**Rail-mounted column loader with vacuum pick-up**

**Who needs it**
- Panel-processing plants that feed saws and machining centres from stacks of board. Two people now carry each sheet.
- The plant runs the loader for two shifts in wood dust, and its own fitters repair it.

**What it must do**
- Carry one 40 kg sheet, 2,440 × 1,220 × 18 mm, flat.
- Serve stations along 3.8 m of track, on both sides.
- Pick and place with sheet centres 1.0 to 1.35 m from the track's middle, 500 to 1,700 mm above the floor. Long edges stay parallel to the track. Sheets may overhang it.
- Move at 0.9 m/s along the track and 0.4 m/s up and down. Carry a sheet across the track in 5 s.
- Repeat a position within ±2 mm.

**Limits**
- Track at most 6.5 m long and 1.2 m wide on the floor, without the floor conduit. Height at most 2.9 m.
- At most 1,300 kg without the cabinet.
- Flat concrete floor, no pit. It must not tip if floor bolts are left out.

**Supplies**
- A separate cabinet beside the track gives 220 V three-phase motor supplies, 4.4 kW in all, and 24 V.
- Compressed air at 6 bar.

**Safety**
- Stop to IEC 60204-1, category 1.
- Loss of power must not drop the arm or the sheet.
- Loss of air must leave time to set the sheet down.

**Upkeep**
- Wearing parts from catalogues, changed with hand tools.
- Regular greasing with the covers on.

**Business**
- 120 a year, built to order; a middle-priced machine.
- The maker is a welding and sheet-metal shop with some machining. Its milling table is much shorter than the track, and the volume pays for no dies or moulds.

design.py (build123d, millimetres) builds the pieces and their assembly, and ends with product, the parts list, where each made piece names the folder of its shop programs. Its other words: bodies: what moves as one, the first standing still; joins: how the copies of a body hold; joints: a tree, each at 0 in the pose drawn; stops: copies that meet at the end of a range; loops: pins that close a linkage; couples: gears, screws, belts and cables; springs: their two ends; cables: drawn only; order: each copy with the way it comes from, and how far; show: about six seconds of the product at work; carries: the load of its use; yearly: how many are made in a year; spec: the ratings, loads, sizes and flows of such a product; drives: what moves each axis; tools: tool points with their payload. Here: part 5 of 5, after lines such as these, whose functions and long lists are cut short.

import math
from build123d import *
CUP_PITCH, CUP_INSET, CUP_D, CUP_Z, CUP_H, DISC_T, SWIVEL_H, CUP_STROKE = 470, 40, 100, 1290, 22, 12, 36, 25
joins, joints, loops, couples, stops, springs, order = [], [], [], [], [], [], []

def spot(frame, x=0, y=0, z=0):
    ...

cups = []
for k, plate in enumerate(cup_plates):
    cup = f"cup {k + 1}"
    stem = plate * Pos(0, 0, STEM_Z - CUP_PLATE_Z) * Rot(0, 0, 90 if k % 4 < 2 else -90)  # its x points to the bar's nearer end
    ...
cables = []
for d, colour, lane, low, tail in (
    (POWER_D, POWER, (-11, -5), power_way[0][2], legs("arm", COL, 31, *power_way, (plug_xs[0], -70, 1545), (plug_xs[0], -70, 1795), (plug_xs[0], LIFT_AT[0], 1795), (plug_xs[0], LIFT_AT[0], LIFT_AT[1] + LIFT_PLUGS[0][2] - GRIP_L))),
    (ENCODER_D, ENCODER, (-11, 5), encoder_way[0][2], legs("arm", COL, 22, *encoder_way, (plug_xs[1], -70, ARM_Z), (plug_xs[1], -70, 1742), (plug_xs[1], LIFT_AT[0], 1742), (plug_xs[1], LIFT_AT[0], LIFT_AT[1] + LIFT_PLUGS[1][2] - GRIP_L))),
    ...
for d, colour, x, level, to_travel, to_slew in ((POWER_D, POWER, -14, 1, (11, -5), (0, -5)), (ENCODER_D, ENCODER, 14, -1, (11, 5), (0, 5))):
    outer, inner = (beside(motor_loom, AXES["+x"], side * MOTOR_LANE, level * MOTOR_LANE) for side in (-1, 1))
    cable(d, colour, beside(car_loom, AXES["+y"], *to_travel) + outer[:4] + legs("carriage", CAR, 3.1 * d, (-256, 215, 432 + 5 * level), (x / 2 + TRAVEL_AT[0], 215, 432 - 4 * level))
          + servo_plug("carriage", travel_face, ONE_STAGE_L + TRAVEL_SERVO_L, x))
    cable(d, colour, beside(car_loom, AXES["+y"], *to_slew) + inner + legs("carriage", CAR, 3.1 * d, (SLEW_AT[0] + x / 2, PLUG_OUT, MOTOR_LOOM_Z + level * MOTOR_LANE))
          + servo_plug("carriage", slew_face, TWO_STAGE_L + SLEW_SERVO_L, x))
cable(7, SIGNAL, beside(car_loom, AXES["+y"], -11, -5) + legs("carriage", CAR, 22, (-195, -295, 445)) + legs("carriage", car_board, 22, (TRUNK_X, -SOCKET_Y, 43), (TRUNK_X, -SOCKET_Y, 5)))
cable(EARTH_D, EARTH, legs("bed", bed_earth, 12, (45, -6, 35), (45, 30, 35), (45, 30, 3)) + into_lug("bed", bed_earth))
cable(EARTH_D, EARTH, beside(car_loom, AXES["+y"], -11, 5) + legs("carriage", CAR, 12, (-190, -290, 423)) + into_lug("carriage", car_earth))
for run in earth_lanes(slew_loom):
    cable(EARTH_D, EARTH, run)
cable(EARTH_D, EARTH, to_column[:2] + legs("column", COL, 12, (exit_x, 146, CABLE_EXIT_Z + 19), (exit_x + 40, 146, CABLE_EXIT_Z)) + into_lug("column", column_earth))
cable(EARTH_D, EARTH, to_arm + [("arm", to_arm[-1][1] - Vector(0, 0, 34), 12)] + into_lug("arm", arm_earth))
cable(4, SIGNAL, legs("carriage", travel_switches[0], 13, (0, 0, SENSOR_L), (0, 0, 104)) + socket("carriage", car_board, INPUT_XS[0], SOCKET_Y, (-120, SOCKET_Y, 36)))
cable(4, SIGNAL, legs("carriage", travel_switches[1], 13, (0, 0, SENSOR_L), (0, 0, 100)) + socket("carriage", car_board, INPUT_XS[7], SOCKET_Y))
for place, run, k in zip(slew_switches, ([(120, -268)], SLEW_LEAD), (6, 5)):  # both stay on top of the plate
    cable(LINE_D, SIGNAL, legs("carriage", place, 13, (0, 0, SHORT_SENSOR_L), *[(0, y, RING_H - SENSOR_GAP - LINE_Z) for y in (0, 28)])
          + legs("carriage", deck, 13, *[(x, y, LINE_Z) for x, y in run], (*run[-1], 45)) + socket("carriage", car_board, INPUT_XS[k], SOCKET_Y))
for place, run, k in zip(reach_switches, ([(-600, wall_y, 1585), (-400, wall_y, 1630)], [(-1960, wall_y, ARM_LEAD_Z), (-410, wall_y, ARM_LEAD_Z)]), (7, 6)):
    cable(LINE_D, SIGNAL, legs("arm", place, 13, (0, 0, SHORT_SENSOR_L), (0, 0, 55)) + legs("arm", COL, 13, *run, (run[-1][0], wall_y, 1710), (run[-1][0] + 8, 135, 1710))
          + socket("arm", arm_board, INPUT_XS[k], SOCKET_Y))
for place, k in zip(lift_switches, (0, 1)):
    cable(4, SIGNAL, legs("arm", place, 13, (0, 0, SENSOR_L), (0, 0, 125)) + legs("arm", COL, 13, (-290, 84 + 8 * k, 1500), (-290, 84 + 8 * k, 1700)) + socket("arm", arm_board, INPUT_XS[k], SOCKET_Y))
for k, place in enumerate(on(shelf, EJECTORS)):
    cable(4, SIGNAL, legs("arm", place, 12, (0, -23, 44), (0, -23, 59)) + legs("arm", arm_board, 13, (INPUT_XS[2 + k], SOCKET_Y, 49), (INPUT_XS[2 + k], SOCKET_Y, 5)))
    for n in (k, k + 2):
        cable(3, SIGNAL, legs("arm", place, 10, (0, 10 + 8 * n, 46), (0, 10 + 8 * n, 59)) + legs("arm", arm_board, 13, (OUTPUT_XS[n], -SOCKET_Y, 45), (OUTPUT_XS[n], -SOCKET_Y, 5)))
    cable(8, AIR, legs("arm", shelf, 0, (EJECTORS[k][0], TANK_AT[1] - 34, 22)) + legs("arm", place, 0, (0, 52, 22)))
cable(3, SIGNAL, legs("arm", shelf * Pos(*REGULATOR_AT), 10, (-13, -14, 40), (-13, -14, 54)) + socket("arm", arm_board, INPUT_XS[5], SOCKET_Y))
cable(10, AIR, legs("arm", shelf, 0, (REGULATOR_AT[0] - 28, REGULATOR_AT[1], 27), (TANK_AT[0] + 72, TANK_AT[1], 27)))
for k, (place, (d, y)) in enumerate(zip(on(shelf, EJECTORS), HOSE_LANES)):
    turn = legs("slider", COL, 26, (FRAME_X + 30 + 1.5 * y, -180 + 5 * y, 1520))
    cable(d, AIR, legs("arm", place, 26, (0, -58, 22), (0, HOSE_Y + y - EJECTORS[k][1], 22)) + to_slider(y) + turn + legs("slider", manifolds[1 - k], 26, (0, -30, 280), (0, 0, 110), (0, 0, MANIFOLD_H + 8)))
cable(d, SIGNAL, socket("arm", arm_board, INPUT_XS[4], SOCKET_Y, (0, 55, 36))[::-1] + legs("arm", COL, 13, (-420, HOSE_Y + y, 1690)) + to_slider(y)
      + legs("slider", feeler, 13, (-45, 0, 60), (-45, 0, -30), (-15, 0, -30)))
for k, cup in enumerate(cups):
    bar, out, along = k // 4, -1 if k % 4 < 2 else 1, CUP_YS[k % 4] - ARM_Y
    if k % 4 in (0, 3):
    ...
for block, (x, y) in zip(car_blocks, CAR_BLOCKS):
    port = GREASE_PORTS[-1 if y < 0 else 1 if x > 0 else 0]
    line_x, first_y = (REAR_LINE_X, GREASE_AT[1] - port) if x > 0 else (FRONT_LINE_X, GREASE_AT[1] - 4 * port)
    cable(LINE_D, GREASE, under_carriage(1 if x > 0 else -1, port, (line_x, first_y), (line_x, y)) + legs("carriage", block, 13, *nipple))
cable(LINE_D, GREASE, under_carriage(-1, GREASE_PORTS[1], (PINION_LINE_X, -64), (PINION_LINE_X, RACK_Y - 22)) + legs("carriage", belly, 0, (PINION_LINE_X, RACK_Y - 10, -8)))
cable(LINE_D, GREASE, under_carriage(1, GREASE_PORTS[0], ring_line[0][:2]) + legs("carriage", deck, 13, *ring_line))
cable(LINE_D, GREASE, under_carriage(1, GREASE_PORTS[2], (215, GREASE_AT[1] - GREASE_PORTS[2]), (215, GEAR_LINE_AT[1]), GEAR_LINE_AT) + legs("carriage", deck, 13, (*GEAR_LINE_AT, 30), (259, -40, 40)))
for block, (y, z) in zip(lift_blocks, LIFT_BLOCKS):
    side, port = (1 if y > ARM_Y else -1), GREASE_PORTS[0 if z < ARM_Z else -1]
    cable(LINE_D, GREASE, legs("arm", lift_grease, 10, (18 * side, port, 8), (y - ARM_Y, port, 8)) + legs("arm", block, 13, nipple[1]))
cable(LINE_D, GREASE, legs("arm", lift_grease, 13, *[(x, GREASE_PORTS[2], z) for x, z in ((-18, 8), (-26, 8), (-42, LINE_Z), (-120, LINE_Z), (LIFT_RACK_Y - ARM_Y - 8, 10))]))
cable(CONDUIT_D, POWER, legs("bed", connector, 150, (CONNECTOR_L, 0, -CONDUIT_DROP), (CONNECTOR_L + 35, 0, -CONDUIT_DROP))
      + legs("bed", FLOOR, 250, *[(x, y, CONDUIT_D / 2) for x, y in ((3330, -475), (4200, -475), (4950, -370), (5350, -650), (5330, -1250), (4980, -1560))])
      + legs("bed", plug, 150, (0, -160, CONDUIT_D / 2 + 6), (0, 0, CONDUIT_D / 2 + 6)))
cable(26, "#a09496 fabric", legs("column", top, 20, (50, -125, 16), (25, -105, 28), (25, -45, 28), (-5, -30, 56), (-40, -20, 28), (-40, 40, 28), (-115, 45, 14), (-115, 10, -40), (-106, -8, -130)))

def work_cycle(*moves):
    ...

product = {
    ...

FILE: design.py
    # All supplies come from the cabinet through the base connector. On its stop button or a limit switch the drives brake to rest, and 0.5 s later the safety relay
    # cuts all four and drops the three brakes (IEC 60204-1, stop category 1). If the mains or a drive fails, the brakes fall in at once, and the reach drive's
    # dynamic brake shorts its motor. The vacuum stays on.
    # Each drive has a breaker, and guards its motor against overload. The lift stops at 1500 N beyond the weight that it carries: 2400 at full reach would raise a foot.
    #   220 V three-phase from the travel drive, 6 A (15 A peak), and 24 V 0.6 A from its brake relay: travel servo and brake, cable 4 x 1.5 + 2 x 0.5 mm2, 10 across
    #   220 V three-phase from the slew drive, 4 A (6 A peak), and 24 V 0.5 A from its brake relay: slew servo and brake, cable 4 x 1.5 + 2 x 0.5 mm2, 10 across
    #   220 V three-phase from the lift drive, 6 A (15 A peak), and 24 V 0.6 A from its brake relay: lift servo and brake, cable 4 x 1.5 + 2 x 0.5 mm2, 10 across
    #   220 V three-phase from the reach drive, 2.8 A (7 A peak): reach servo, cable 4 x 0.75 mm2 with earth, 7 across
    #   5 V 0.2 A and battery from each drive: its absolute encoder, green cable, 7 across
    #   24 V 0.5 A from the cabinet's supply: each distribution board, fused, cable 14 x 0.25 mm2, 7 across, which also takes its signals to the controller
    #     carriage board: inputs 1 and 8 travel switches, 6 and 7 slew switches; its other sockets are spare
    #     arm board: inputs 1 and 2 lift switches, 3 and 4 vacuum switches, 5 stack switch, 6 air pressure, 7 and 8 reach switches; outputs 1 and 2 stop the suction, 3 and 4 blow the sheet off
    #   earth, 4 mm2 from the base connector: a screw of its own, on a masked spot, on bed, carriage, column and arm
    #   air at 6 bar, hose 10: receiver, regulator, tank, two ejectors, and for each a manifold with four flow valves and cups
    #     if the air fails, the receiver feeds both ejectors at full flow for 5 s, and the controller sets the sheet down, which takes 4 s at most
    "cables": cables,
    "order": order,
    "show": work_cycle(
        ({"slew": 95, "travel": -400, "reach": 500}, 1.4),  # swing out over the stack
        ({"lift": -750}, 1),  # lower the cups onto it
        ({"lift": 100, "reach": 200}, 1),  # lift the sheet
        ({"slew": -85, "travel": 1200}, 1.8),  # carry it to the other side
        ({"lift": -400, "reach": 750}, 1),  # lay it down
        ({"lift": 0, "reach": 0, "slew": 0, "travel": 0}, 1.4),
    ),
    "carries": [{"on": [f"Cup disc-{k + 1}" for k in range(len(cups))], "newtons": 400}],
    "spec": {
        "grams": 1000000,
        "volts": 220,
        "watts": 4400,
        "flows": [{"of": "air", "bar": 0.6, "in": spot(cups[0], z=-8), "out": spot(cups[0], 35, 0, DISC_T + 8), "bore": 2}],
    },
}
